**Background**

Packing plants with several short production lines still stack cartons on pallets by hand. The work injures backs, and no single line is busy enough for a fenced palletizing cell. These plants run their own machines and pay for the repairs. They need a movable robot workstation that people can work beside. It takes cartons from the end of a conveyor and stacks them on a pallet at either side.

**Goals**

- Handle closed cartons of up to 25 kg, from 400 x 300 x 300 mm upward, at 8 a minute or more.
- Serve two pallets of up to 1,200 x 1,200 x 150 mm, stacked to 2,000 mm above the floor.
- Pick from a conveyor 700 mm high at the station's end.
- Work without a fence, within the contact limits of ISO/TS 15066.
- Keep hold of the carton through an emergency stop.
- Let the plant's own fitters change any drive or electrical unit with hand tools.

**Constraints**

- Floor space 3.8 x 1.9 m without the pallets; ceiling 3.5 m.
- Mass 600 kg at most. It is rolled between lines and levelled on uneven floors.
- Supply: 380 V three-phase, 3 kW; compressed air at 6 bar, 200 L/min, through a G3/8 connection.
- Tool face to ISO 9409-1-50-4-M6, so that plants can fit other tools.
- Dusty halls with some splashing: IP54.
- 150 stations a year, at a middle price.
- The maker builds packaging machinery in its own sheet-metal and machine shop. It can't pay for moulds or press dies at this volume, and a small crew assembles each station.

**Design reasoning**

**How far, how high, how heavy**

I start with the worst carton. A pallet stands in the corner between the station's side and a support arm, at least 10 mm clear of both. The centre of its farthest 400 x 300 carton is then 415 mm along and 1,460 mm out from the arm's vertical axis. The gripper runs 171 mm beside that axis, so the arm must cover 1,508 mm level. The wrist rides 405 mm above the carton's top. It works at 855 mm for the first layer and 2,405 mm for the last.

A fixed shoulder does best halfway, at 1,630 mm. Both extremes are then √(1,508² + 775²) = 1,696 mm away, before any height for passing a carton over its neighbours. Two links of 840 mm give 1,680. Longer links would add torque just where it is scarce. I put the arm on a 600 mm lift instead, with the shoulder at 1,505 to 2,105 mm. The first layer is then 1,642 mm away and the last 1,538. Passing 300 mm above the last layer takes 1,623.

The carton stays level and only turns about the vertical. That needs base, shoulder, elbow, wrist and tool axes; a sixth would add mass and do nothing. A parallelogram would save the wrist motor, but its rods would make pinch points beside people.

**Torque at full stretch**

With the arm level, 25 kg at 1.68 m gives 412 N m. Wrist and gripper, about 9 kg, add 148. The links bring the estimate to 760 N m at the shoulder. A 7 N m motor through 160:1 at 75% gives 840, and the gear limits that to 800. The margin is 5%. The peak of 1,140 N m leaves 380 for acceleration, so stretched moves must be gentle.

The elbow needs about 320 N m and has 440 (3.7 x 160 x 0.75). Wrist and tool have 135 each; with the gripper plumb they only carry acceleration and off-centre cartons. The shoulder's brake holds 8 x 160 = 1,280 N m before friction.

One joint size throughout would simplify spares. But the bought parts of a large joint weigh 7.9 kg against 1.6 for a small one. Each large joint at the wrist would add over 100 N m at the shoulder. So there are three sizes: large for base and shoulder, medium for the elbow, small for wrist and tool.

The links are carbon tubes, 116 x 106 and 84 x 76 mm. Strength doesn't decide this: 760 N m stresses the larger one to 16 MPa. Aluminium tubes of the same size would weigh about 1.9 kg more and take some 14 of the 40 N m in hand. The tubes are bonded into turned aluminium sleeves, with cross screws as a second hold.

**Joints that a fitter can open**

All five joints are hollow and built alike: crossed roller bearing, strain wave gear, frameless motor, brake, two encoders and driver board. Supply wires, bus and air hose run up the middle, so nothing hangs outside to snag a person.

The housings are A356 sand castings with barrel walls mostly 6 or 7 mm thick, each round one core and milled from three ends. At 150 a year a pattern pays and a die doesn't; milling from solid would turn most of the block into chips. The caps are sintered nylon and need no mould.

Everything behind the output bearing comes out from the cap's end. In the three larger joints three small screws keep the housing on its bearing meanwhile. The brake leaves with the motor, so the arm must be propped first.

**A column that rises through the roof**

The lift moves about 165 kg with a carton, or 1.6 kN. A 25 x 5 ball screw, driven 2:1 by a 2.4 N m servo, gives 2.4 x 2 x 2π / 0.005 x 0.9 = 5.4 kN at the motor's rating; I rate the lift at 3 kN. At 100 mm/s the motor turns at 2,400 rpm. Only 50 mm lies between deck and drive plate, so the motor stands beside the cylinder and drives by belt.

The column is a 160 x 6 mm square steel tube round that cylinder. I could fix the rails and let the blocks ride at the column's foot. But then the lowered column would stand almost its whole length above its guides. So the rails ride on the column, and four size 30 blocks stay on a fixed tower close under the roof. At either end of the stroke the blocks still have 6 mm of rail beyond them. The price is about 600 mm of bare rail above the roof when raised.

**Standing still, then rolling away**

On feet 340 mm from the centreline, some 575 kg gives 5,640 N x 0.34 = 1,900 N m against a peak of 1,140. That is too thin for hard stops. Two outriggers move the nearest tipping edge out to 722 mm, which gives over three times the peak. With the lift raised, brakes that bite at full speed ask more: 1,740 N m across the arm and 1,480 along it, together 2,280 of 4,070. Each outrigger is held by three M12 screws through crush tubes. Without them the frame is 1,200 mm across its cross tube and goes through a wide door. Six screw feet lift four casters 8 mm off the floor at work.

The deck frame is welded from sawn tube under a 10 mm plate. The cabinet is 2 mm sheet, laser-cut, folded and welded. Neither needs a die.

**Holding the carton**

Eighteen bellows cups at 0.6 bar of vacuum, counted on the 30 mm inside each lip, hold 18 x 707 mm² x 0.06 = 760 N. The carton weighs 245 N. Check valves shut any cup that misses. Two ejectors use 100 L/min each. I estimate a loss of 1.8 bar in the hose, so I choose ejectors that work at 4 bar. With 6 bar at the inlet that leaves 0.2 bar in hand.

A stop must not throw the carton. Brakes that bite at full speed would halt the stretched arm, some 120 kg m² about the base, with 1,280 N m. Together with the pull of the turn itself, that puts 480 N sideways on the carton. At a friction of 0.5 the cups hold only (760 - 245) x 0.5 = 257 N. So the stop button's relay first has the drives slow the arm within 0.6 s, which leaves 240 N. Lowering the carton at full speed in the same swing would cut the hold to (760 - 245 - 122) x 0.5 = 197 N, so the controller slows such moves. On a carton 300 mm high the 240 N also act 150 mm below the cups and tip the carton with 36 N m. Across the gripper's short side the cups hold only (760 - 245) x 0.059 = 30, so they must stand wider. The shoulder is the slowest and needs 1.75 x 120 / 380 = 0.55 s. After 0.7 s the relay drops two contactors in series and the brakes close. The price is that the gripper runs on by up to 1.1 m. Should the controller fail to slow it, it runs 2.5 m in those 0.7 s and 0.3 m more under the brakes. The vacuum valve latches, so the suction stays on.

**Wiring, assembly, service**

The power supplies, controller and lift drive sit on one plate behind a door. The arm's lines hang in a chain loop in front of the column. They fill only 13% of the 24 mm port in the pedestal, so soft putty is packed round them, 26 mm deep, before the cable box goes on. It can be dug out to change a line. Wires and bus are plugged from board to board, and the hose has a union under each joint's cap, so one joint can be disconnected.

The deck is built first, then cylinder, column and tower, then the electrical plate. The cabinet is lowered over them and screwed from below; arm, gripper and caps follow. The cabinet therefore lifts off only once the arm is removed. Daily service goes through three doors. They swing into the pallets' space, so the pallet on that side must go first.

**Against the brief**

- Payload 25 kg: met by estimate. The farthest carton, 1,508 mm out, takes about 760 x 1,508 / 1,680 = 680 of the shoulder's 800 N m. The 5% left at full stretch is to be confirmed with weighed parts.
- Pallets, stack and conveyor: met, at most 1,642 of 1,680 mm when placing. A carton just past the deck's end takes 1,190 with the lift raised.
- 8 cartons a minute: to be tested. The widest base swing, about 130°, takes some 1.7 s with a carton, sped up and slowed over 0.6 s each to keep it on wider-set cups, and 1.4 s back, out of 7.5. The lift needs 3 s for a 300 mm layer, so it moves between layers.
- No fence: missed so far, and to be tested. Output encoders help to detect contact, but the station has no sensor for people, and speed near them must be limited.
- Carton held on a stop: missed across the gripper's short side, where 36 N m tip it against 30; otherwise to be tested. The suction stays on while there is air, and the drives slow the arm before the brakes close. That leaves 240 N sideways against an estimated hold of 257. If the mains or the controller fail, the brakes still bite at full speed, and the 480 N would throw the carton.
- Repairs with hand tools: met for the joints' drives, the lift's motor and the electrical units, with the arm propped and the lift down. Missed for the lift's ball screw, which comes out only after arm and cabinet.
- Floor space: met, 3,424 x 1,728 of 3,800 x 1,900 mm over the feet.
- Ceiling: met in work, 3,073 of 3,500 mm with the lift raised and the upper arm upright. Stretched straight up, the arm would put its wrist at 3,785 mm, so the controller keeps every part of the arm below 3,400 mm.
- Mass: about 550 kg by estimate; to be weighed against 600.
- Rolling and levelling: casters and screw feet are there; the push is to be tested.
- 3 kW: to be tested. The supplies and lift motor add up to 4 kW on their plates, so the controller slows the arm whenever the sum would pass 3 kW. What that costs in cartons a minute is part of the test.
- Air: 2 x 100 of 200 L/min through a G3/8 inlet, met by the ejectors' rating; the pressure left at them is to be tested.
- Tool face: met, with four M6 on 50 mm, a 63 mm face, a 31.5 mm recess and a 6 mm pin.
- IP54: missed at the column. Its wiper leaves 1 mm, and 4 mm where the guard's screw heads pass. The cabinet's foot has no seal on the deck either and needs foam tape. The arm's caps, the cable port in its pedestal and the doors are sealed, still to be tested.
- Middle price: not costed; castings, gears and motors have to be priced first.
- Making: no made part needs a metal mould or press die, only the castings need patterns and core boxes; the crew's hours per station are still to be timed.

**To do next**

The model that follows doesn't have these changes yet. All of them hold up its release.

1. Add safety laser scanners that slow and stop the arm as people come near. Measured contact forces set the speed, at some cost in cartons a minute. The scanners' places have to be worked out: full pallets hide the floor behind them, and the gripper runs on by up to 1.1 m, or 2.8 m if the controller fails to slow it.
2. Put an air receiver with a check valve before the ejectors, sized so that the arm can set the carton down if the air fails. From 6 bar down to the 5.8 that hose and ejectors need, each litre of it gives only 0.2 L of air, and 5 s of suction take 17 L. That would be a vessel of 83 L, so a trial must show how far the pressure may fall.
3. Brake the ball screw itself, because a broken belt would drop the lift. Room for the brake has to be found.
4. Enclose the column above the roof in a bellows, against crushed hands and for IP54. Its folds need height, which costs reach at the first layer. Seal the cabinet's foot to the deck with foam tape, also for IP54.
5. Ask the buyer whether the maker's crew may change ball screws.
6. Widen the gripper, so that the outer cups' lips lie more than 36 / 515 = 0.07 m from its middle, and farther for cartons over 300 mm high.
7. Buffer the arm's power through a mains failure, and have the driver boards slow the arm by themselves when the controller falls silent. The buffer has to be sized.

design.py (build123d, millimetres) builds the pieces and their assembly, and ends with product, the parts list, where each made piece names the folder of its shop programs. Its other words: bodies: what moves as one, the first standing still; joins: how the copies of a body hold; joints: a tree, each at 0 in the pose drawn; stops: copies that meet at the end of a range; couples: gears, screws, belts and cables; cables: drawn only; order: each copy with the way it comes from, and how far; show: about six seconds of the product at work; yearly: how many are made in a year; spec: the ratings, loads, sizes and flows of such a product; drives: what moves each axis; tools: tool points with their payload. Part 1 of 5:

FILE: design.py
"""Collaborative palletizing workstation: a five-axis carbon-tube arm with a vacuum gripper, on a lifting column in a wheeled cabinet."""

import math
from collections import defaultdict
from dataclasses import dataclass, replace
from functools import cache
from typing import NamedTuple

from build123d import *


# ---------------------------------------------------------------- Sizes
# The origin lies on the floor under the base axis; +x points to the screen, -y to the side with two doors.
X, Y, Z = Vector(1, 0, 0), Vector(0, 1, 0), Vector(0, 0, 1)
ON, UNDER = (Align.CENTER, Align.CENTER, Align.MIN), (Align.CENTER, Align.CENTER, Align.MAX)
PITCH = {2: 0.4, 3: 0.5, 4: 0.7, 5: 0.8, 6: 1, 8: 1.25, 10: 1.5, 12: 1.75, 20: 2.5}
CLEAR = {3: 3.4, 4: 4.5, 5: 5.5, 6: 6.6, 8: 9, 10: 11, 12: 13.5, 20: 22}
HEAD = {2: 3.8, 3: 5.5, 4: 7, 5: 8.5, 6: 10, 8: 13, 10: 16, 12: 18}
COUNTER = {3: 6.5, 4: 8, 5: 9.5, 6: 11, 8: 14, 10: 17.5, 12: 20}
CLINCH = {4: (5.4, 7.9, 2), 5: (6.4, 8.7, 2), 6: (8.7, 11, 4)}  # self-clinching nuts: hole, body, height
LEAD_IN, SLIP, GLUE, TIGHT = 0.5, 0.04, 0.1, 0.05  # chamfer; what a spigot and a glued seat lose and a pressed seat gains, on the diameter

# Base
DECK_Z, DECK_DEEP, DECK_T = 250, 120, 10
DECK_X0, DECK_X1, DECK_HALF = -775, 925, 400
FRAME_Z, FRAME_H, FRAME_WALL, FRAME_R = DECK_Z - DECK_DEEP, DECK_DEEP - DECK_T, 3, 5
CROSS_W, CROSS_HALF, SIDE_W, RIB_W, CAP_T = 180, 600, 120, 60, 4
RIB_X = (-60, 205, 560, DECK_X1 - CAP_T - RIB_W / 2)
RIGGER_X, RIGGER_END, RIGGER_WALL = -665, 1705, 4
SPLICE_Y0, SPLICE_Y1, SPLICE_W, SPLICE_T, SPLICE_Y = 425, 765, 110, 12, (450, 510, 570)
CRUSH_TUBE, NUT_BAR, NUT_BAR_Y = (20, 3), (60, 170), (640, 690, 740)  # inside the splice
PAD, PAD_T = 96, 12
RIGGER_FOOT_Y = 1645
DECK_FEET = [(x, side * 340) for x in (-722, 872) for side in (-1, 1)]
CASTERS = [(x, side * 335) for x in (-535, 730) for side in (-1, 1)]
CASTER_HOLES, WHEEL_D, WHEEL_TRAIL, WHEEL_LIFT = 66, 76, 30, 8

# Cabinet
SHEET, BEND_R = 2, 2
FOLD = SHEET + BEND_R
CAB_X0, CAB_X1, CAB_HALF, CAB_TOP, CONSOLE, CORNER_R, CORNER_LAP = -355, 895, 200, 1275, 300, 35, 40
SILL, SILL_X = 32, (-310, 60, 380, 790)
OPENING = (-288, 135, 100)  # from x, to x, half the width: the column passes here
LAMPS = [(x, y) for x in (390, 490) for y in (-100, 100)]
DOOR_Z, DOOR_HALF, DOOR_GAP, DOOR_DEEP, DOOR_SWING = 762, 455, 3, 15, 120
DOOR_SEAL, DOOR_SEAL_GAP, JAMB_OUT, JAMB_IN = (10, 5), 3.5, 6, 20  # foam tape, squeezed 30% on a frame behind the wall
WIPER_T, WIPER_LAP, WIPER_GAP = 3, 15, 1
FRONT_HINGE_X, FRONT_DOOR_W, REAR_HINGE_X, REAR_DOOR_W, REAR_DOOR_CUT = 207, 517, 253, 549, 232
HINGE_Y, HINGE_HOLES, LEAF_T = (-393, 0, 393), (13, 13), 4
LOCK_IN, LOCK_Y, LOCK_D, PULL_IN, PULL = 43, 251, 19, 70, (30, 96)
HATCH, HATCH_Z, HATCH_HOLES = (230, 250), 428, (208, 228)
MAINS_AT, MAINS_D, GLAND_D, SPARE_AT, GROMMET_D = (160, 351), 11.5, 20, (-104, 612), 22  # y and z of the two cable entries
FILTER_Z, FILTER_SCREW_Z, VALVE_Z, VALVE_HOLES = 792, 845, 1068, (160, 115)
FAN, FAN_CUT, FAN_HOLES, SIDE_FAN, REAR_FAN_Z = 146, 120, 132, (365, 1176), 355
ISOLATOR, BUTTON_D = (536, 1182), 22  # ISO panel holes of 22
SCREEN, SCREEN_CUT, SCREEN_STUDS, SCREEN_S = (300, 250), (270, 226), (286, 180), 167
BUTTON_S, BUTTON_Y = 358, (105, 35, -35, -105)
PANEL_Y, PANEL_X1, PANEL_TOP, PANEL_LIP = 120, 840, 930, 90  # the electrical plate
PANEL_FEET, PANEL_TIES, PANEL_POST_X, PANEL_POST_HOLES = (420, 700), (420, 905), 818, (-14, 14)
DIN_Z, DIN_X = 810, (300, 780)

# Lift
STROKE, LEAD = 600, 5
SEAT, SEAT_Z, SEAT_T = 190, 1300, 20
COLUMN, COLUMN_WALL, COLUMN_R, COLUMN_Z = 160, 6, 12, 330
BAR_T = 15  # flat bar, before it is ground
RAIL_PLATE, RAIL_PLATE_Z = (120, 14.5), (335, 1270)
RAIL_X = COLUMN / 2 + RAIL_PLATE[1]
RAIL_Y, RAIL_Z, RAIL_LENGTH, RAIL_PITCH = 45, 350, 920, 80  # profile rail of size 30
RAIL_W, RAIL_H, BLOCK_W, BLOCK_H, BLOCK_L, BLOCK_HOLES, BLOCK_Z = 28, 26, 60, 45, 98, 40, (1005, 1215)
BLOCK_PLATE, BLOCK_PLATE_Z = (160, 14.5), (965, 1255)
TOWER_X = RAIL_X + BLOCK_H + BLOCK_PLATE[1]
TOWER, TOWER_WALL, TOWER_TOP = (100, 200), 6, 1265
TOWER_FOOT, TOWER_FOOT_T = (190, 310), 12
FLAG, FLAG_Z, SWITCH_GAP = (20, 40), 348, 2
DRIVE_Z, DRIVE_T, DRIVE_X, DRIVE_HALF, LEG_W = 300, 12, (-195, 75), 80, 20
DRIVE_SCREWS = [(x, side * (DRIVE_HALF - LEG_W / 2)) for x in (-175, 55) for side in (-1, 1)]
BELT_PITCH, BELT_W, BELT_Z, TEETH, MOTOR_X = 5, 15, 266, (24, 48), -138.7  # HTD 5M belt, 460 long
MOTOR_FACE, MOTOR_PILOT, MOTOR_CIRCLE, MOTOR_SHAFT, MOTOR_SHAFT_L, MOTOR_FLANGE = 80, 70, 90, 19, 40, 10  # servo motor of frame size 80
BELT_SLACK, BELT_TAKE_UP = 14, 3  # the motor slides so far toward the screw, to pass the belt over the flanges, and so far away from it
NUT_PLATE_X, NUT_PLATE_HALF, NUT_PLATE_T, CLAMP_HOLES = (-50, 45), 57, 10, (68, 100)  # about the motor's axis
TENSIONER_W, TENSIONER_T, TENSIONER_Y, PULL_Z = 60, 8, (-20, 20), DRIVE_Z - NUT_PLATE_T / 2
FOOT_Z = DRIVE_Z + DRIVE_T
CYLINDER_D, BARREL, BARREL_WALL, TIE_CIRCLE, FOOT_H, HEAD_H, SPIGOT = 120, 90, 5, 104, 44, 22, 6
THRUST = (20, 47, 14)  # angular contact bearing 7204
BUFFER, CARRIER_D, CARRIER_H, ROD, ROD_WALL = (78, 64, 20), 76, 55, 50, 5
NUT_D, NUT_FLANGE, NUT_CIRCLE, NUT_TURNS = 40, 62, 51, (45, 90, 135, 225, 270, 315)  # ball nut 25 x 5, DIN 69051
CARRIER_Z = FOOT_Z + FOOT_H + SPIGOT + BUFFER[2]
HEAD_Z = CARRIER_Z + CARRIER_H + STROKE + BUFFER[2] + SPIGOT
ROD_END_H, ROD_SCREW_Y, TIP_Z, TIP = 18, 11, 1046, (15, 16)
GUARD_X, GUARD_Z, GUARD_SCREW_X, GUARD_SCREW_Z = -280, (640, 1310), (-55, 35), (680, 940, 1190)
BOX_X1, BOX_Z, BOX_SCREW_X, SOCKET_X = -97, (1279, 1331), -130, -230
POST, POST_W, POST_X, POST_TOP, POST_FOOT = 30, 70, -240, 1150, (44, 140, 8)

# Arm
J1_Z, LINK, FOREARM_Y = 1390, 840, -10
PEDESTAL_D, PEDESTAL_HOLLOW, PEDESTAL_ROOF, PEDESTAL_FLOOR, CABLE_PORT, CABLE_PORT_Z = 178, 110, 24, 20, 24, 16
PORT_SEAL = (5, 26)  # how far it lies inside the pedestal's skin, and its length
DOWEL, DOWEL_AT = 8, ((0, 73), (73, 0))
UPPER_TUBE, FORE_TUBE, BOND = (116, 106), (84, 76), 0.4
GASKET, GASKET_GAP, NOTCH, CAP_GRIP = 1, 0.85, 7, 6
TOOL_D, TOOL_H, TOOL_FACE, TOOL_RECESS, TOOL_PIN = 80, 25, 63, 31.5, 6  # ISO 9409-1-50-4-M6
STEM_D, STEM_L, STEM_BORE, STEM_FLANGE, STEM_SEAT = 38, 163, 16, 9, 4
ADAPTER, ADAPTER_T, ADAPTER_BOSS, ADAPTER_HOLES = 108, 15, (78, 11), 84
GRIPPER, GRIPPER_H, GRIPPER_WALL, GRIPPER_FLOOR, LID_T = (130, 280), 39, 11, 8, 8
LID_BOSS, LID_BOSS_T = 100, 7  # under the lid, so that the adapter's threads stay blind
CUP_PITCH, CUP_ROWS, CUP_H, G18, G18_PITCH = (44, 46), (3, 6), 48, 9.728, 0.907  # cup threads G1/8
EJECTOR_X, EJECTOR_Z, EJECTOR_THREAD = 28, 23, 20
BOARD_R, BOARD_TAIL, BOARD_X, BOARD_HOLE, BOARD_T = 39, 28, (-56, 32), 20, 1.6  # the driver board
PILLARS, PILLAR_LOW, PILLAR_HIGH = [(x, y) for x in (-26, 26) for y in (-13, 13)], 7, 8
SOCKETS = {"motor": (-48.5, 0), "hub power": (15, 25), "neck power": (15, -25), "hub bus": (20, -4.5), "neck bus": (20, 4.5), "switch": (10, 16), "encoder": (27.5, 0), "brake": (-31, -33.5)}
HEAT_BLOCK, HEAT_BLOCK_X, HEAT_PAD, HEAT_GAP = (10, 60), -38.5, 1.5, 1.2  # under the bridge's transistors
POLE_PITCH, SOCKET_PEGS = 7.2, ((-45.3, 10.9), (-45.3, -10.9))  # of the power plugs; of the motor's socket


class BoltCircle(NamedTuple):
    d: float
    count: int
    m: int

    def at(self, z):
        """The holes lie half a pitch off the axes."""
        turns = [(2 * k + 1) * math.pi / self.count for k in range(self.count)]
        return [Vector(self.d / 2 * math.cos(a), self.d / 2 * math.sin(a), z) for a in turns]


FOOT_SCREWS, TIE_RODS = BoltCircle(146, 8, 12), BoltCircle(TIE_CIRCLE, 4, 6)
MOTOR_SCREWS, TOOL_SCREWS, STEM_SCREWS = BoltCircle(MOTOR_CIRCLE, 4, 6), BoltCircle(50, 4, 6), BoltCircle(27, 4, 5)


@dataclass(frozen=True)
class Drive:
    """One size of hollow joint, along z from the face of the link that it turns"""

    name: str
    race: tuple  # crossed roller bearing: bore, roller circle, outside, width
    inner: BoltCircle  # through the output flange and the inner ring into the link
    outer: BoltCircle  # through motor housing, circular spline, gear case and web into the outer ring
    web: tuple  # of the housing: thickness, and the bore that centres the gear case
    register: float  # of the circular spline
    disc: tuple  # output flange: diameter, thickness
    gear: tuple  # strain wave set: size, ratio
    cup: tuple  # flexspline: diameter, length
    boss: tuple  # its boss: diameter, bore, thickness
    boss_screws: BoltCircle
    spline: tuple  # circular spline: diameter, width
    case: float
    tube: tuple  # cable tube: diameter, wall
    front: tuple  # ball bearings: number, bore, outside
    rear: tuple
    seal: float
    shaft: tuple  # bore, collar, rotor seat, tail
    wave_screws: BoltCircle
    motor: tuple  # stator, rotor, stack, end winding
    can: tuple  # motor housing: diameter, its flange's thickness
    shield_screws: BoltCircle
    brake: tuple  # height, N m
    lengths: tuple  # of the inner, outer, boss, wave and shield screws
    rating: str
    leads: tuple  # diameters of the motor's lead and of the supply's wires
    grams: dict
    keeper: int = 0  # three screws of this size hold the housing on its bearing while motor and gear are out

    def __hash__(self):
        return hash(self.name)

    keepers = property(lambda s: BoltCircle(s.outer.d, 3, s.keeper))
    race_top = property(lambda s: s.race[3] + SEAM)
    ring_top = property(lambda s: s.race_top + SEAM)
    web_top = property(lambda s: s.race_top + s.web[0])
    cup_foot = property(lambda s: s.ring_top + s.disc[1])
    gear_top = property(lambda s: s.cup_foot + s.cup[1])
    spline_foot = property(lambda s: s.gear_top - s.spline[1])
    front_z = property(lambda s: s.gear_top + PILOT + SEAL_W)
    wall_top = property(lambda s: s.front_z + BALL_W)
    stack_z = property(lambda s: s.wall_top + 2 + s.motor[3])
    stack_top = property(lambda s: s.stack_z + s.motor[2])
    can_top = property(lambda s: s.stack_top + s.motor[3] + 5)
    rear_z = property(lambda s: s.can_top - PILOT)
    shield_top = property(lambda s: s.can_top + 7)
    brake_top = property(lambda s: s.shield_top + s.brake[0])
    reader_z = property(lambda s: s.brake_top + PILLAR_LOW)
    board_z = property(lambda s: s.reader_z + BOARD_T + PILLAR_HIGH)
    lead_z = property(lambda s: s.rear_z - 1.5 - s.leads[0] / 2)


SEAM, PILOT, SEAL_W, BALL_W, WAVE_WEB, RING_H, OUTPUT_SPIGOT = 1, 3, 5, 7, 6, 4, 5
SHIM_ROOM, END_PLAY = 1.5, 0.05  # behind the rotor's rear bearing
SEAL_TIGHT, GREASE_GAP, GREASE_LAND = 0.3, 0.6, 15
LARGE = Drive("Large", (70, 112, 160, 22), BoltCircle(92, 12, 8), BoltCircle(140, 12, 8), (12, 116), 126, (110, 15), (45, 160), (115, 58), (72, 36, 10), BoltCircle(54, 8, 12),
              (155, 28), 154, (30, 2), (6810, 50, 65), (6808, 40, 52), 62, (32, 54, 46, 38), BoltCircle(41, 4, 4), (110, 78, 34, 5), (126, 10), BoltCircle(118, 4, 4),
              (20, 8), (45, 100, 25, 14, 35), "48 V 7 N m 1500 W", (7, 4), dict(inner=900, outer=1600, cup=450, spline=1150, wave=700, stator=1250, rotor=650, brake=1100, disc=130), 5)
MEDIUM = Drive("Medium", (64, 96, 135, 20), BoltCircle(80, 12, 6), BoltCircle(120, 12, 6), (10, 102), 110, (95, 13), (40, 160), (102, 53), (64, 32, 8), BoltCircle(48, 8, 10),
               (135, 25), 132, (25, 1.5), (6809, 45, 58), (6807, 35, 47), 55, (27, 49, 40, 33), BoltCircle(36, 4, 4), (85, 56, 34, 5), (106, 9), BoltCircle(96, 4, 4),
               (20, 5), (40, 90, 20, 14, 35), "48 V 3.7 N m 900 W", (6, 3.4), dict(inner=560, outer=1000, cup=330, spline=850, wave=520, stator=780, rotor=300, brake=750, disc=90), 4)
SMALL = Drive("Small", (38, 60, 85, 15), BoltCircle(49, 8, 5), BoltCircle(76, 8, 4), (8, 66), 68, (62, 10), (25, 120), (63, 37), (40, 20, 6), BoltCircle(30, 8, 6),
              (85, 16), 83, (16, 1), (6806, 30, 42), (6805, 25, 37), 40, (18, 33, 28, 23), BoltCircle(24, 4, 3), (56, 39, 28, 3), (68, 7), BoltCircle(62, 4, 3),
              (13, 2), (30, 65, 14, 12, 25), "48 V 1.5 N m 560 W", (4, 3), dict(inner=190, outer=310, cup=80, spline=210, wave=130, stator=260, rotor=120, brake=220, disc=35))


@dataclass(frozen=True)
class Shell:
    """A cast joint housing along z, with its neck toward +x and its oval bulge toward -x."""

    name: str
    drive: Drive
    r: float
    bulge: float
    wall: float
    nose: tuple  # the round end: outside radius, inside radius, length
    axis: float  # of the neck
    rim: float  # where the cap begins, on the axis
    top: float
    neck: tuple  # length, outside radius, inside radius, end wall
    neck_bore: float
    neck_screws: BoltCircle
    edge: float = 10  # the cap's radius
    roof: float = 4  # the cap's; it clears the supply's plugs, whose wires are soldered across their cups
    blend: float = 14  # between neck and barrel
    cored: float = 0  # the same blend inside, where the neck is as thin as the barrel
    slant: float = 0  # of the rim, falling toward the bulge

    def rim_at(self, x):
        return self.rim + x * math.tan(math.radians(self.slant))


STEP_SLOPE, WEB_STEP, CORE_R = 12, 2, 2.5  # under the bulge; round the web's machined seat; between web and wall
SLOPE_IN = 3  # the slope under the bulge starts this far within the barrel, outside and inside alike, so that its floor is as thin as the wall
BASE = Shell("Base", LARGE, 90, 40, 7, (90, 82, 33), 115, 195, 242, (115, 87, 77, 20), LARGE.race[0], LARGE.inner, slant=15)
SHOULDER = replace(BASE, name="Shoulder", rim=220, slant=0, neck_bore=100, neck_screws=BoltCircle(148, 12, 6))
ELBOW = Shell("Elbow", MEDIUM, 76, 52, 7, (76, 68.5, 33), 115, 213, 233, (110, 73, 66, 16), 64, BoltCircle(86, 12, 6), cored=20)
TEE = Shell("Tee", None, 76, 0, 7, (76, 69, 0), 105, 193, 211, (105, 73, 66, 16), MEDIUM.race[0], MEDIUM.inner, cored=16)
WRIST = Shell("Wrist", SMALL, 50, 26, 6, (47, 42.8, 38), 95, 174, 190, (66, 45, 39, 12), SMALL.race[0], SMALL.inner, edge=7, roof=2.5, blend=6)
HAND = replace(WRIST, name="Hand", rim=133, slant=15)
TEE_BORE, TEE_SCREWS = 70, BoltCircle(114, 12, 6)


@dataclass(frozen=True)
class Sleeve:
    """Takes a carbon tube on a housing's face, along z from that face."""

    name: str
    tube: tuple
    collar: float
    length: float
    base: float  # the diameter at the face
    cone: float  # where the collar begins
    spigot: float
    screws: BoltCircle
    covered: bool = False  # an outside flange under a cone of two halves; else the screws lie inside


SLEEVE_FLANGE, SLEEVE_FLOOR, SLEEVE_SPIGOT, COVER_LIP, COVER_WALL, CROSS_IN = 8, 12, 5, 5, 2.5, 15
SHOULDER_SLEEVE = Sleeve("Shoulder", UPPER_TUBE, 132, 66, 174, 38, SHOULDER.neck_bore, SHOULDER.neck_screws, True)
ELBOW_SLEEVE = Sleeve("Elbow", UPPER_TUBE, 132, 62, 146, 30, ELBOW.neck_bore, ELBOW.neck_screws)
FOREARM_SLEEVE = Sleeve("Forearm", FORE_TUBE, 100, 60, 150, 32, TEE_BORE, TEE_SCREWS, True)
WRIST_SLEEVE = Sleeve("Wrist", FORE_TUBE, 100, 60, 90, 14, WRIST.neck_bore, WRIST.neck_screws)

# Where the joints lie
J2_Z = J1_Z + BASE.axis
J3_Z = J2_Z + LINK
UPPER_Y = -BASE.neck[0] - SHOULDER.axis
TOOL_Y = FOREARM_Y - WRIST.axis - HAND.neck[0]
J1 = Plane((0, 0, J1_Z), -Y, Z)
J2 = Plane((0, -BASE.neck[0], J2_Z), Z, -Y)
J3 = Plane((0, UPPER_Y + ELBOW.axis, J3_Z), -Z, -Y)
TEE_AT = Plane((-TEE.axis, FOREARM_Y, J3_Z), -Y, X)
J4 = Plane((-LINK, FOREARM_Y - WRIST.axis, J3_Z), X, Y)
J5 = Plane((-LINK, TOOL_Y, J3_Z - HAND.axis), Y, Z)
UPPER_TUBE_L = LINK - SHOULDER.neck[0] - ELBOW.neck[0] - 2 * SLEEVE_FLOOR
FORE_TUBE_L = LINK - TEE.axis - WRIST.neck[0] - 2 * SLEEVE_FLOOR
STEM_Z = J5.origin.Z - TOOL_H
ADAPTER_Z = STEM_Z - STEM_L - ADAPTER_BOSS[1] - ADAPTER_T
GRIPPER_Z = ADAPTER_Z - LID_T - GASKET_GAP - GRIPPER_H


# ---------------------------------------------------------------- Features that many pieces share
class Holes(NamedTuple):
    """A row of like holes: their mouths, the way in, and the depth of the full diameter."""

    at: list
    along: Vector
    d: float
    depth: float
    through: bool = True
    thread: float = 0  # tapped so deep; d is then the thread's size
    pitch: float = 0
    counter: tuple = ()  # diameter, depth
    sink: float = 0
    ream: bool = False


def plain(at, along, d, depth, **more):
    return Holes([Vector(p) for p in at], along, d, depth, **more)


def clearance(at, along, m, depth, counter=0, sink=False):
    return plain(at, along, CLEAR[m], depth, counter=(COUNTER[m], counter) if counter else (), sink=2.24 * m if sink else 0)


def tapped(at, along, m, depth, through=True, pitch=0, **more):
    """A blind thread is drilled three pitches deeper."""
    pitch = pitch or PITCH[m]
    return plain(at, along, m, depth if through else depth + 3 * pitch, through=through, thread=depth, pitch=pitch, **more)


def tap_drill(row):
    return round(row.d - row.pitch + 0.01, 1)


def drill(rows):
    for row in rows:
        with Locations(*[Plane(p, z_dir=-row.along) for p in row.at]):
            out = 0.5 if row.through else 0
            if row.thread and not row.through:
                Cylinder(tap_drill(row) / 2, row.depth, align=UNDER, mode=Mode.SUBTRACT)
            Cylinder(row.d / 2, (row.thread or row.depth) + out, align=UNDER, mode=Mode.SUBTRACT)
            if row.counter:
                Cylinder(row.counter[0] / 2, row.counter[1], align=UNDER, mode=Mode.SUBTRACT)
            if row.sink:
                Cone(row.d / 2, row.sink / 2, (row.sink - row.d) / 2, align=UNDER, mode=Mode.SUBTRACT)


def grid(a, b, z=0.0, centre=(0, 0)):
    return [Vector(centre[0] + i * a / 2, centre[1] + j * b / 2, z) for i in (-1, 1) for j in (-1, 1)]


def block(x, y, z, mode=Mode.ADD):
    """A box between two values of each coordinate."""
    with Locations((sum(x) / 2, sum(y) / 2, sum(z) / 2)):
        Box(abs(x[1] - x[0]), abs(y[1] - y[0]), abs(z[1] - z[0]), mode=mode)


def rod(d, a, b, mode=Mode.ADD):
    """A cylinder between two points."""
    a, b = Vector(a), Vector(b)
    with Locations(Plane(a, z_dir=b - a)):
        Cylinder(d / 2, (b - a).length, align=ON, mode=mode)


def outline(points, plane=Plane.XY):
    return plane * Face(Wire.make_polygon([tuple(p) for p in points]))


def half_section(corners):
    """The section of a round piece through corners (diameter, z); a third number chamfers that corner."""
    points = [Vector(c[0] / 2, c[1]) for c in corners]
    path = []
    for k, (corner, p) in enumerate(zip(corners, points)):
        sides = (points[k - 1], points[(k + 1) % len(points)])
        path += [p + (q - p).normalized() * corner[2] for q in sides] if len(corner) > 2 else [p]
    return outline(path, Plane.XZ)


def turned(*corners, mode=Mode.ADD):
    revolve(half_section(corners), Axis.Z, mode=mode)


def ring(outside, bore, z0, z1, mode=Mode.ADD):
    turned((bore, z0), (outside, z0), (outside, z1), (bore, z1), mode=mode)


def hexagon(flats, z0, z1):
    extrude(Plane.XY.offset(z0) * Face(Wire.make_polygon([Vector(flats / math.sqrt(3), 0).rotate(Axis.Z, 60 * k) for k in range(6)])), z1 - z0, dir=Z)


def slab(plane, outer, inner, thick):
    """A flat ring between two outlines."""
    extrude(outline(outer, plane), thick, dir=plane.z_dir)
    extrude(outline(inner, plane), thick, dir=plane.z_dir, mode=Mode.SUBTRACT)


def box_section(w, h, wall, r):
    with BuildSketch() as section:
        RectangleRounded(w, h, r)
        RectangleRounded(w - 2 * wall, h - 2 * wall, r - wall, mode=Mode.SUBTRACT)
    return section.sketch


def fold(a, b, out, up, leg):
    """A square bend and its leg. a to b is where the sheet's outer face ends; it runs on along out, then turns toward up."""
    a, b = Vector(a), Vector(b)
    with BuildSketch(Plane(a, out, out.cross(up)), mode=Mode.PRIVATE) as section:
        with BuildLine():
            RadiusArc((0, 0), (FOLD, FOLD), -FOLD)
            Polyline((FOLD, FOLD), (FOLD, leg), (BEND_R, leg), (BEND_R, FOLD))
            RadiusArc((BEND_R, FOLD), (0, SHEET), BEND_R)
            Line((0, SHEET), (0, 0))
        make_face()
    extrude(section.sketch, (b - a).length, dir=(b - a).normalized())


def inset(points, by):
    """A convex outline, anticlockwise, with every side moved in."""
    points = [Vector(p) for p in points]
    normals = [Z.cross((b - a).normalized()) for a, b in zip(points, points[1:] + points[:1])]
    return [p + (normals[k - 1] + normals[k]) * (by / (1 + normals[k - 1].dot(normals[k]))) for k, p in enumerate(points)]


def pan(points, deep):
    """A sheet whose outer face lies on z = 0, with every edge folded down."""
    flat = inset(points, FOLD)
    extrude(outline(flat), SHEET, dir=-Z)
    for a, b in zip(flat, flat[1:] + flat[:1]):
        way = (b - a).normalized()
        fold(a + way, b - way, way.cross(Z), -Z, deep)


def rectangle(x0, x1, y0, y1):
    return [(x0, y0), (x1, y0), (x1, y1), (x0, y1)]


# ---------------------------------------------------------------- Base
TOWER_MID = TOWER_X + TOWER[0] / 2
TOWER_SCREWS = [(TOWER_MID + dx, side * 130) for dx in (-75, -42, 42, 75) for side in (-1, 1)]
POST_HOLES, PANEL_POST_Y = (-55, 55), PANEL_Y + SHEET + POST / 2
POST_SCREWS = [(POST_X, y) for y in POST_HOLES] + [(PANEL_POST_X + x, PANEL_POST_Y) for x in POST_HOLES]
SILL_SCREWS = [(x, side * (CAB_HALF - SILL + 14)) for x in SILL_X for side in (-1, 1)]
PANEL_SCREWS = [(x, PANEL_Y - PANEL_LIP / 2) for x in PANEL_FEET]
SPLICE_SCREWS = [(RIGGER_X, side * y) for y in SPLICE_Y for side in (-1, 1)]
CROSS_X = DECK_X0 + CROSS_W / 2
SIDE_X0, SIDE_Y = DECK_X0 + CROSS_W, DECK_HALF - SIDE_W / 2
CROSS_L, SIDE_L, RIB_L = 2 * (CROSS_HALF - CAP_T), DECK_X1 - CAP_T - SIDE_X0, 2 * (DECK_HALF - SIDE_W)
RIGGER_L = RIGGER_END - CAP_T - CROSS_HALF
VENT = 6  # every closed tube is vented for welding


def deck_holes():
    on_top = lambda points: [(x, y, DECK_T) for x, y in points]
    return [tapped(on_top(TOWER_SCREWS + DRIVE_SCREWS), -Z, 10, DECK_T), tapped(on_top(PANEL_SCREWS + POST_SCREWS), -Z, 6, DECK_T),
            plain(on_top(SILL_SCREWS), -Z, 8.5, DECK_T)]


def make_deck_plate():
    with BuildPart() as part:
        with BuildSketch():
            half = [(DECK_X0, -CROSS_HALF), (SIDE_X0, -CROSS_HALF), (SIDE_X0, -DECK_HALF), (DECK_X1, -DECK_HALF)]
            Polygon(*half, *[(x, -y) for x, y in reversed(half)], align=None)
            with Locations(*SPLICE_SCREWS):
                Circle(CLEAR[12] / 2, mode=Mode.SUBTRACT)
        extrude(amount=DECK_T)
        drill(deck_holes())
    return part.part


def frame_tube(width, length, holes):
    """A frame tube lies along z, with its underside toward -y."""
    with BuildPart() as part:
        extrude(box_section(width, FRAME_H, FRAME_WALL, FRAME_R), length)
        drill(holes)
    return part.part


def cross_tube_holes():
    along = lambda points, y: [(CROSS_X - px, y, py + CROSS_L / 2) for px, py in points]
    return [plain(along(SPLICE_SCREWS, FRAME_H / 2), -Y, CLEAR[12], FRAME_WALL), plain(along(SPLICE_SCREWS, -FRAME_H / 2), Y, CRUSH_TUBE[0] + 0.5, FRAME_WALL),
            plain(along(DECK_FEET[:2], -FRAME_H / 2), Y, CLEAR[20], FRAME_WALL)]


def side_tube_holes():
    return [plain([(0, -FRAME_H / 2, DECK_FEET[-1][0] - SIDE_X0)], Y, CLEAR[20], FRAME_WALL)]


def rib_tube_holes():
    return [plain([(0, -FRAME_H / 2, RIB_L / 2)], Y, VENT, FRAME_WALL)]


def make_cross_tube():
    return frame_tube(CROSS_W, CROSS_L, cross_tube_holes())


def make_side_tube():
    return frame_tube(SIDE_W, SIDE_L, side_tube_holes())


def make_rib_tube():
    return frame_tube(RIB_W, RIB_L, rib_tube_holes())


CRUSH_L = FRAME_H - FRAME_WALL


def make_crush_tube():
    """Welded into the cross tube round each splice screw, so that the screw clamps solid steel"""
    with BuildPart() as part:
        ring(CRUSH_TUBE[0], CRUSH_TUBE[0] - 2 * CRUSH_TUBE[1], 0, CRUSH_L)
    return part.part


def end_plate(w, h):
    with BuildPart() as part:
        with BuildSketch():
            RectangleRounded(w, h, 3)
        extrude(amount=CAP_T)
    return part.part


def make_cross_tube_cap():
    return end_plate(CROSS_W, FRAME_H)


def make_rear_fascia():
    return end_plate(2 * DECK_HALF, FRAME_H)


def make_outrigger_cap():
    return end_plate(DECK_DEEP, DECK_DEEP)


def outrigger_holes():
    under = lambda places: [(0, -DECK_DEEP / 2, y - CROSS_HALF) for y in places]
    return [plain(under([RIGGER_FOOT_Y]), Y, CLEAR[20], RIGGER_WALL), plain(under(NUT_BAR_Y), Y, CLEAR[12], RIGGER_WALL)]


def make_outrigger():
    with BuildPart() as part:
        extrude(box_section(DECK_DEEP, DECK_DEEP, RIGGER_WALL, FRAME_R), RIGGER_L)
        drill(outrigger_holes())
    return part.part


def splice_holes(upper):
    at = [(0, y - CROSS_HALF, SPLICE_T) for y in SPLICE_Y]
    if upper:
        return [clearance(at, -Z, 12, SPLICE_T, sink=True)]
    return [tapped(at, -Z, 12, SPLICE_T), clearance([(0, y - CROSS_HALF, 0) for y in NUT_BAR_Y], Z, 12, SPLICE_T, sink=True)]


def splice_plate(upper):
    with BuildPart() as part:
        with BuildSketch():
            with Locations((0, (SPLICE_Y0 + SPLICE_Y1) / 2 - CROSS_HALF)):
                RectangleRounded(SPLICE_W, SPLICE_Y1 - SPLICE_Y0, 10)
        extrude(amount=SPLICE_T)
        drill(splice_holes(upper))
    return part.part


def make_upper_splice_plate():
    return splice_plate(True)


def make_lower_splice_plate():
    return splice_plate(False)


def nut_bar_holes():
    return [tapped([(0, y - CROSS_HALF, SPLICE_T) for y in NUT_BAR_Y], -Z, 12, SPLICE_T)]


def make_nut_bar():
    """Welded into the outrigger's mouth; the lower splice plate screws to it, and is shimmed where the tubes differ"""
    with BuildPart() as part:
        with BuildSketch():
            with Locations((0, NUT_BAR_Y[1] - CROSS_HALF)):
                RectangleRounded(*NUT_BAR, 4)
        extrude(amount=SPLICE_T)
        drill(nut_bar_holes())
    return part.part


def foot_pad_holes():
    return [tapped([(0, 0, 0)], Z, 20, PAD_T)]


def caster_pad_holes():
    return [tapped(grid(CASTER_HOLES, CASTER_HOLES), Z, 8, PAD_T)]


def pad(holes):
    with BuildPart() as part:
        with BuildSketch():
            RectangleRounded(PAD, PAD, 6)
        extrude(amount=PAD_T)
        drill(holes)
    return part.part


def make_foot_pad():
    return pad(foot_pad_holes())


def make_caster_pad():
    return pad(caster_pad_holes())


FOOT_D, FOOT_DISC, FOOT_NUT_Z, STUD_TOP, CASTER_PLATE = 134, 24, 48, 160, 4
PAD_Z = FRAME_Z - PAD_T
WHEEL_Z = WHEEL_LIFT + WHEEL_D / 2


def make_foot_disc():
    with BuildPart() as part:
        turned((0, 0), (FOOT_D - 6, 0), (FOOT_D, 4), (FOOT_D, 11), (40, FOOT_DISC), (20, FOOT_DISC), (20, 10), (0, 10))
    return part.part


def make_foot_stud():
    with BuildPart() as part:
        turned((0, 10), (20, 10), (20, STUD_TOP, 1.5), (0, STUD_TOP))
        hexagon(24, FOOT_DISC, FOOT_DISC + 12)
        hexagon(30, FOOT_NUT_Z, FOOT_NUT_Z + 14)
    return part.part


def make_caster_fork():
    with BuildPart() as part:
        with BuildSketch(Plane.XY.offset(PAD_Z - CASTER_PLATE)):
            RectangleRounded(PAD - 8, PAD - 8, 8)
            with GridLocations(CASTER_HOLES, CASTER_HOLES, 2, 2):
                Circle(CLEAR[8] / 2, mode=Mode.SUBTRACT)
        extrude(amount=CASTER_PLATE)
        rod(62, (0, 0, PAD_Z - 24), (0, 0, PAD_Z - CASTER_PLATE))
        cheek = [(-20, PAD_Z - 22), (22, PAD_Z - 22), (WHEEL_TRAIL + 12, WHEEL_Z + 4), (WHEEL_TRAIL + 8, WHEEL_Z - 11), (WHEEL_TRAIL - 10, WHEEL_Z - 11)]
        for y in (-20, 17):
            extrude(outline(cheek, Plane.XZ.offset(-y)), 3, dir=Y)
        rod(12, (WHEEL_TRAIL, -24, WHEEL_Z), (WHEEL_TRAIL, 24, WHEEL_Z))
    return part.part


def make_caster_wheel():
    with BuildPart() as part:
        rod(WHEEL_D, (WHEEL_TRAIL, -16, WHEEL_Z), (WHEEL_TRAIL, 16, WHEEL_Z))
        fillet(part.edges().filter_by(GeomType.CIRCLE), 7)
        rod(12.1, (WHEEL_TRAIL, -16, WHEEL_Z), (WHEEL_TRAIL, 16, WHEEL_Z), Mode.SUBTRACT)
    return part.part


# ---------------------------------------------------------------- Cabinet
ROOF_Z, WALL_X0 = CAB_TOP - SHEET, CAB_X0 + SHEET
SLOPE = Plane((CAB_X1 - CONSOLE, 0, CAB_TOP), (X - Z).normalized(), (X + Z).normalized())  # x runs down the console
BACK = Plane((CAB_X1, 0, CAB_TOP - CONSOLE), -Z, X)
FRONT = Plane((CAB_X0, 0, 0), -Y, -X)  # its y is the height
KNEE_DROP = CORNER_LAP * math.tan(math.radians(22.5))
WALL_X1, WALL_KNEE = CAB_X1 - CORNER_LAP, CAB_TOP - CONSOLE - KNEE_DROP


class Door(NamedTuple):
    name: str
    plane: Plane  # on the wall, amid the hinge line; x toward the locks, z outward
    edge: list
    locks: list  # x, y and the way to the door's edge


FRONT_EDGE = rectangle(0, FRONT_DOOR_W, -DOOR_HALF, DOOR_HALF)
FRONT_LOCKS = [(FRONT_DOOR_W - LOCK_IN, y, 0) for y in (-LOCK_Y, LOCK_Y)]
REAR_EDGE = [(0, -DOOR_HALF), (REAR_DOOR_W, -DOOR_HALF), (REAR_DOOR_W, DOOR_HALF - REAR_DOOR_CUT), (REAR_DOOR_W - REAR_DOOR_CUT, DOOR_HALF), (0, DOOR_HALF)]
TOP_LOCK_Y = 270
REAR_LOCKS = [(REAR_DOOR_W - LOCK_IN, -LOCK_Y, 0), (REAR_DOOR_W + DOOR_HALF - REAR_DOOR_CUT - TOP_LOCK_Y - LOCK_IN * math.sqrt(2), TOP_LOCK_Y, 45)]
DOORS = [Door("lift door", Plane((FRONT_HINGE_X, -CAB_HALF, DOOR_Z), -X, -Y), FRONT_EDGE, FRONT_LOCKS),
         Door("electrics door", Plane((REAR_HINGE_X, -CAB_HALF, DOOR_Z), X, -Y), REAR_EDGE, REAR_LOCKS),
         Door("far door", Plane((FRONT_HINGE_X, CAB_HALF, DOOR_Z), -X, Y), FRONT_EDGE, FRONT_LOCKS)]
FAN_AT = [Plane((SIDE_FAN[0], CAB_HALF, SIDE_FAN[1]), -X, Y), Plane((CAB_X1, 0, REAR_FAN_Z), Y, X)]
ISOLATOR_AT, ISOLATOR_HOLES = Plane((ISOLATOR[0], CAB_HALF, ISOLATOR[1]), -X, Y), 48


def hinge_screws(side, z=0.0):
    return [Vector(side * HINGE_HOLES[0], y + k * HINGE_HOLES[1], z) for y in HINGE_Y for k in (-1, 1)]


def window(plane, size, r=4):
    """A cut-out in the sheet under that plane."""
    with BuildSketch(plane, mode=Mode.PRIVATE) as cut:
        RectangleRounded(*size, r)
    extrude(cut.sketch, SHEET, dir=-plane.z_dir, mode=Mode.SUBTRACT)


def pierce(plane, points, d):
    """Round holes that the laser cuts in the sheet under that plane."""
    drill([plain([plane.from_local_coords(Vector(p)) for p in points], -plane.z_dir, d, SHEET)])


def fan_opening(plane):
    window(plane, (FAN_CUT, FAN_CUT))
    pierce(plane, grid(FAN_HOLES, FAN_HOLES), CLEAR[4])


def side_wall(side):
    with BuildPart() as part:
        edge = [(WALL_X0, DECK_Z + FOLD), (WALL_X1, DECK_Z + FOLD), (WALL_X1, WALL_KNEE), (WALL_X1 - ROOF_Z + WALL_KNEE, ROOF_Z), (WALL_X0, ROOF_Z)]
        extrude(outline(edge, Plane.XZ.offset(-side * CAB_HALF)), SHEET, dir=Y * -side)
        fold((WALL_X0, side * CAB_HALF, DECK_Z + FOLD), (WALL_X1, side * CAB_HALF, DECK_Z + FOLD), -Z, Y * -side, SILL)
        pierce(Plane.XY.offset(DECK_Z + SHEET), [p for p in SILL_SCREWS if p[1] * side > 0], CLINCH[6][0])
        for door in DOORS:
            if door.plane.z_dir.Y * side > 0:
                extrude(outline(inset(door.edge, -DOOR_GAP / 2), door.plane), SHEET, dir=Y * -side, mode=Mode.SUBTRACT)
                pierce(door.plane, hinge_screws(-1), CLINCH[4][0])
        if side > 0:
            fan_opening(FAN_AT[0])
            window(ISOLATOR_AT, (38, 38), 2)
            pierce(ISOLATOR_AT, grid(ISOLATOR_HOLES, ISOLATOR_HOLES), CLEAR[4])
    return part.part


def make_door_wall():
    return side_wall(-1)


def make_far_wall():
    return side_wall(1)


HATCH_SCREWS, HATCH_CUT = grid(*HATCH_HOLES, centre=(0, HATCH_Z)), (HATCH[0] - 44, HATCH[1] - 44)
FILTER_SCREWS = [Vector(x, FILTER_SCREW_Z) for x in (-22, 22)]
VALVE_SCREWS = grid(*VALVE_HOLES, centre=(0, VALVE_Z))


def make_front_wall():
    with BuildPart() as part:
        block((CAB_X0, WALL_X0), (-CAB_HALF, CAB_HALF), (DECK_Z, ROOF_Z))
        window(FRONT.shift_origin((CAB_X0, 0, HATCH_Z)), HATCH_CUT, 10)
        for (y, z), d in ((MAINS_AT, GLAND_D + 0.4), (SPARE_AT, GROMMET_D)):
            pierce(FRONT, [(-y, z)], d)
        pierce(FRONT, [(0, FILTER_Z)], 16)  # the regulator's outlet passes the wall
        pierce(FRONT, VALVE_SCREWS, CLEAR[4])
        pierce(FRONT, HATCH_SCREWS + FILTER_SCREWS, CLINCH[4][0])
    return part.part


def channel(plane, ends):
    """A panel with two round corners, along the plane's x. Its inner face is trimmed by the planes in ends, so that the mitres open outward for the weld."""
    half, deep, r = CAB_HALF - SHEET, CORNER_LAP, CORNER_R - SHEET
    with BuildLine(mode=Mode.PRIVATE) as inner:
        FilletPolyline((-100, -half, -deep), (-100, -half, -SHEET), (-100, half, -SHEET), (-100, half, -deep), radius=r)
    faces = [plane * Face.extrude(edge, X * 1000) for edge in inner.edges()]
    for end in ends:
        faces = [face.split(end, Keep.TOP) for face in faces]
    middle = plane.from_local_coords((200, 0, -100))
    add([Solid.thicken(face, SHEET if face.normal_at().dot(face.center() - middle) > 0 else -SHEET) for face in faces])


MITRE = (SLOPE.x_dir + BACK.x_dir).normalized()


def make_console():
    with BuildPart() as part:
        channel(SLOPE, [Plane.XY.offset(ROOF_Z).reverse(), Plane(BACK.origin, z_dir=-MITRE)])
        window(SLOPE.shift_origin(SLOPE.from_local_coords((SCREEN_S, 0))), SCREEN_CUT[::-1])
        pierce(SLOPE, grid(*SCREEN_STUDS[::-1], centre=(SCREEN_S, 0)), CLEAR[4])
        pierce(SLOPE, [(BUTTON_S, y) for y in BUTTON_Y], BUTTON_D + 0.4)
    return part.part


def make_rear_wall():
    with BuildPart() as part:
        channel(BACK, [Plane.XY.offset(DECK_Z), Plane(BACK.origin, z_dir=MITRE)])
        fan_opening(FAN_AT[1])
    return part.part


def make_roof():
    r = CORNER_R - SHEET
    end = SLOPE.origin.X + SHEET - SHEET * math.sqrt(2)  # where the console's inner face meets the roof's underside
    with BuildPart() as part:
        with BuildSketch(Plane.XY.offset(ROOF_Z)):
            Polygon(*rectangle(CAB_X0, end - r * math.sqrt(2), -CAB_HALF, CAB_HALF), align=None)
            Polygon(*rectangle(0, end, CORNER_R - CAB_HALF, CAB_HALF - CORNER_R), align=None)
            with Locations(*[(end - r * math.sqrt(2), side * (CAB_HALF - CORNER_R)) for side in (-1, 1)]):
                Ellipse(r * math.sqrt(2), r)
            with Locations(((OPENING[0] + OPENING[1]) / 2, 0)):
                RectangleRounded(OPENING[1] - OPENING[0], 2 * OPENING[2], 6, mode=Mode.SUBTRACT)
            with Locations(*LAMPS):
                Circle(BUTTON_D / 2 + 0.2, mode=Mode.SUBTRACT)
        extrude(amount=SHEET)
    return part.part


def door_leaf(door):
    with BuildPart() as part:
        pan(inset(door.edge, DOOR_GAP / 2), DOOR_DEEP)
        pierce(Plane.XY, [lock[:2] for lock in door.locks], LOCK_D + 0.4)
        window(Plane((door.edge[1][0] - PULL_IN, 0, 0)), PULL, 2)
        pierce(Plane.XY, hinge_screws(1), CLINCH[4][0])
    return part.part


def make_front_door():
    return door_leaf(DOORS[0])


def make_rear_door():
    return door_leaf(DOORS[1])


CAM_Z, CAM_T = -DOOR_DEEP - DOOR_SEAL_GAP - SHEET, 4
JAMB_AT = Pos(0, 0, CAM_Z) * Rot(180, 0, 0)


def door_frame(door):
    """An open pan, welded by its rim behind the wall. It stiffens the opening; the seal lies on its front, and the cams draw on its back"""
    edge = [(x, -y) for x, y in reversed(door.edge)]
    with BuildPart() as part:
        pan(inset(edge, -JAMB_OUT), -CAM_Z - SHEET)
        with BuildSketch() as opening:
            add(outline(inset(edge, JAMB_IN)))
            fillet(opening.vertices(), 8)
        extrude(amount=-SHEET, mode=Mode.SUBTRACT)
    return part.part


def make_front_door_frame():
    return door_frame(DOORS[0])


def make_rear_door_frame():
    return door_frame(DOORS[1])


def door_seal(door):
    out = FOLD - JAMB_OUT
    with BuildPart() as part:
        slab(Plane.XY.offset(CAM_Z + SHEET), inset(door.edge, out), inset(door.edge, out + DOOR_SEAL[0]), DOOR_SEAL[1])
    return part.part


def make_front_door_seal():
    return door_seal(DOORS[0])


def make_rear_door_seal():
    return door_seal(DOORS[1])


def hatch_plate(thick, opening=()):
    with BuildPart() as part:
        with BuildSketch():
            RectangleRounded(*HATCH, 3)
            if opening:
                RectangleRounded(*opening, 10, mode=Mode.SUBTRACT)
            with GridLocations(*HATCH_HOLES, 2, 2):
                Circle(CLEAR[4] / 2 + 0.25, mode=Mode.SUBTRACT)
        extrude(amount=thick)
    return part.part


def make_hatch():
    return hatch_plate(SHEET)


def make_hatch_gasket():
    return hatch_plate(GASKET, HATCH_CUT)


def hinge_leaf(side):
    """A surface hinge with a stop; side -1 is the wall's leaf, which carries the pin."""
    wide, half, middle = 21, 22, 11
    knuckle = lambda d, y0, y1, mode=Mode.ADD: rod(d, (0, y0, LEAF_T), (0, y1, LEAF_T), mode)
    with BuildPart() as part:
        block((side * 0.5, side * wide), (-half, half), (0, LEAF_T))
        if side < 0:
            reach = 7.5 * Vector(math.cos(math.radians(DOOR_SWING)), math.sin(math.radians(DOOR_SWING)))
            extrude(outline([(0, LEAF_T), (reach.X, LEAF_T + reach.Y), (-7.5, LEAF_T)], Plane.XZ), half, both=True)
            knuckle(7.6, -half, half)
            knuckle(8.4, -middle, middle, Mode.SUBTRACT)
            knuckle(4, -middle, middle)
        else:
            knuckle(8.4, -half, half, Mode.SUBTRACT)
            knuckle(7.6, 0.1 - middle, middle - 0.1)
            block((0, 6), (0.1 - middle, middle - 0.1), (0.5, LEAF_T))
            knuckle(4.1, -middle, middle, Mode.SUBTRACT)
        drill([clearance([(side * HINGE_HOLES[0], k * HINGE_HOLES[1], LEAF_T) for k in (-1, 1)], -Z, 4, LEAF_T, sink=True)])
    return part.part


def make_hinge_wall_leaf():
    return hinge_leaf(-1)


def make_hinge_door_leaf():
    return hinge_leaf(1)


def make_lock_housing():
    with BuildPart() as part:
        turned((14.1, CAM_Z + 0.2), (LOCK_D, CAM_Z + 0.2), (LOCK_D, 0), (28, 0), (28, 5, 2), (17.1, 5), (17.1, 0), (14.1, 0))
    return part.part


def make_lock_insert():
    with BuildPart() as part:
        turned((0, CAM_Z), (14, CAM_Z), (14, 0), (17, 0), (17, 1), (0, 1))
        block((-4, 4), (-4, 4), (CAM_Z - CAM_T + 0.3, CAM_Z))
        block((-3.5, 3.5), (-3.5, 3.5), (1, 5))  # square of 7 for the key
        rod(5, (0, 0, CAM_Z - CAM_T), (0, 0, CAM_Z + 9), Mode.SUBTRACT)
    return part.part


def make_lock_cam():
    ramp = 2.4
    with BuildPart() as part:
        with BuildSketch(Plane.XY.offset(CAM_Z - CAM_T)):
            with Locations((15, 0)):
                SlotOverall(48, 18)
        extrude(amount=CAM_T - ramp)
        extrude(part.faces().sort_by(Axis.Z)[-1], ramp, taper=60)  # the ramp draws the door onto its seal
        Box(8.1, 8.1, 100, mode=Mode.SUBTRACT)
    return part.part


def panel_nut(thread, flats, z=-SHEET):
    with BuildPart() as part:
        hexagon(flats, z - 5, z)
        Cylinder(thread / 2, 20, mode=Mode.SUBTRACT)
    return part.part


def make_lock_nut():
    return panel_nut(LOCK_D, 24)


def make_button_nut():
    return panel_nut(BUTTON_D, 27)


def make_gland_nut():
    return panel_nut(GLAND_D, 26, 5)


def make_cable_gland():
    """Its body lies inside the wall and grips the mains cable."""
    with BuildPart() as part:
        turned((0, -30), (23, -30, 4), (23, -SHEET - 6), (GLAND_D, -SHEET - 6), (GLAND_D, 6), (0, 6))
        hexagon(24, -SHEET - 6, -SHEET)
        Cylinder(MAINS_D / 2, 80, mode=Mode.SUBTRACT)
    return part.part


def make_door_pull():
    w, h = PULL[0] / 2 - 0.2, PULL[1] / 2 - 0.2
    with BuildPart() as part:
        with BuildSketch():
            RectangleRounded(PULL[0] + 6, PULL[1] + 6, 3)
        extrude(amount=1.5)
        with BuildSketch():
            RectangleRounded(2 * w, 2 * h, 2)
        extrude(amount=-20)
        for side in (-1, 1):  # barbs
            extrude(outline([(side * w, -SHEET), (side * (w + 0.7), -SHEET), (side * w, -SHEET - 5)], Plane.XZ), 12, both=True)
        block((1.2 - w, w - 1.2), (1.2 - h, h - 1.2), (-18.8, 1.5), Mode.SUBTRACT)
    return part.part


def grommet(hole, wall, bore):
    with BuildPart() as part:
        turned((bore, -wall - 3), (hole, -wall - 3), (hole + 3, -wall), (hole, -wall), (hole, 0), (hole + 8, 0), (hole + 8, 2.5, 1.5), (bore, 2.5))
    return part.part


FILTER_OUT, G38 = 42, 16.662  # from the wall to the regulator's axis


def make_filter_regulator():
    with BuildPart() as part:
        block((-26, 26), (-20, 22), (FILTER_OUT - 24, FILTER_OUT + 24))
        rod(32, (0, 22, FILTER_OUT), (0, 66, FILTER_OUT))
        rod(46, (0, 0, FILTER_OUT + 24), (0, 0, FILTER_OUT + 48))
        rod(14, (0, 0, -14), (0, 0, FILTER_OUT))
        block((-30, 30), (16, FILTER_SCREW_Z - FILTER_Z + 9), (0, 2))
        block((-20, 20), (16, 22), (0, FILTER_OUT))
        rod(G38, (26, 0, FILTER_OUT), (14, 0, FILTER_OUT), Mode.SUBTRACT)  # air inlet G3/8
        rod(34, (0, -20, FILTER_OUT), (0, -11, FILTER_OUT), Mode.SUBTRACT)
        drill([clearance([p + (0, -FILTER_Z, 2) for p in FILTER_SCREWS], -Z, 4, 2)])
    return part.part


def make_filter_bowl():
    with BuildPart() as part:
        rod(44, (0, -20, FILTER_OUT), (0, -116, FILTER_OUT))
        fillet(part.edges().filter_by(GeomType.CIRCLE).sort_by(Axis.Y)[0], 8)
        rod(34, (0, -20, FILTER_OUT), (0, -14, FILTER_OUT))
        rod(10, (0, -116, FILTER_OUT), (0, -126, FILTER_OUT))
    return part.part


def make_valve_block():
    """Shut-off, pressure switch and vacuum valve on one plate"""
    with BuildPart() as part:
        block((-90, 90), (-68, 68), (-SHEET - 8, -SHEET))
        block((-60, 60), (-30, 20), (-36, -SHEET - 8))
        for x in (-35, 0, 35):
            block((x - 11, x + 11), (20, 55), (-40, -SHEET - 8))
        for x in (0, -40):
            rod(12, (x, -30, -24), (x, -45, -24))
        drill([plain(grid(*VALVE_HOLES, -SHEET), -Z, 4, 8)])
    return part.part


PLASTIC_THREAD = 10


def make_filter_fan():
    with BuildPart() as part:
        with BuildSketch():
            RectangleRounded(FAN, FAN, 6)
        extrude(amount=12, taper=12)
        with Locations(*[(0, 10 * k, 12) for k in range(-5, 6)]):
            Box(FAN - 28, 4, 6, mode=Mode.SUBTRACT)
        with BuildSketch():
            RectangleRounded(FAN_CUT - 2, FAN_CUT - 2, 5)
        extrude(amount=-45)
        ring(110, 44, -45, 10, Mode.SUBTRACT)
        drill([plain(grid(FAN_HOLES, FAN_HOLES), Z, 4, PLASTIC_THREAD, through=False)])
    return part.part


def make_isolator():
    with BuildPart() as part:
        with BuildSketch():
            RectangleRounded(64, 64, 5)
        extrude(amount=14)
        rod(48, (0, 0, 14), (0, 0, 20))
        block((-28, 28), (-6, 6), (20, 38))
        block((-18, 18), (-18, 18), (-60, 0))
        drill([plain(grid(ISOLATOR_HOLES, ISOLATOR_HOLES), Z, 4, PLASTIC_THREAD, through=False)])
    return part.part

def make_touchscreen():
    with BuildPart() as part:
        with BuildSketch():
            RectangleRounded(*SCREEN[::-1], 5)
        extrude(amount=6)
        with Locations((0, 0, 6)):
            Box(SCREEN[1] - 50, SCREEN[0] - 44, 2, mode=Mode.SUBTRACT)
        with BuildSketch():
            RectangleRounded(SCREEN_CUT[1] - 2, SCREEN_CUT[0] - 2, 5)
        extrude(amount=-42)
        with GridLocations(*SCREEN_STUDS[::-1], 2, 2):
            Cylinder(2, 10, align=UNDER)
    return part.part


def panel_device(*head):
    """A button or lamp for a hole of 22."""
    with BuildPart() as part:
        turned((0, -42), (20, -42), (20, -14), (BUTTON_D, -14), (BUTTON_D, 0), *head)
    return part.part


def make_push_button():
    return panel_device((29, 0), (29, 7, 1), (22, 7), (22, 10, 1), (0, 10))


def make_stop_button():
    return panel_device((29, 0), (29, 10), (20, 10), (20, 17), (40, 17), (40, 29, 4), (0, 29))


def make_pilot_lamp():
    return panel_device((30, 0), (30, 2, 1), (0, 2))


# The electrical plate and what it carries
PANEL = Plane((0, PANEL_Y, 0), X, -Y)  # its y is the height
PANEL_X0 = TOWER_X + TOWER[0]
PANEL_TIE_AT = [(PANEL_X0, PANEL_Y - PANEL_LIP + 14, z) for z in PANEL_TIES]
# x and z on the plate; width, height, depth
UNITS = {"Arm supply": ((400, 520), (178, 278, 64)), "Lift drive": ((560, 560), (55, 160, 170)), "Controller": ((715, 560), (150, 200, 60)), "Brake chopper": ((690, 360), (165, 60, 40))}
RAIL_UNITS = {"Terminal row": (345, (60, 56, 48)), "Breaker": (420, (54, 84, 72)), "Contactor": (490, (45, 78, 88)), "Safety relay": (590, (23, 100, 114)), "Control supply": (660, (63, 124, 114)),
              "Arm breaker": (730, (18, 84, 72))}
CONTACTOR_PITCH = 64  # two in series, one for each channel of the safety relay
DIN_SCREWS = [Vector(x, DIN_Z) for x in (DIN_X[0] + 8, 610, DIN_X[1] - 8)]
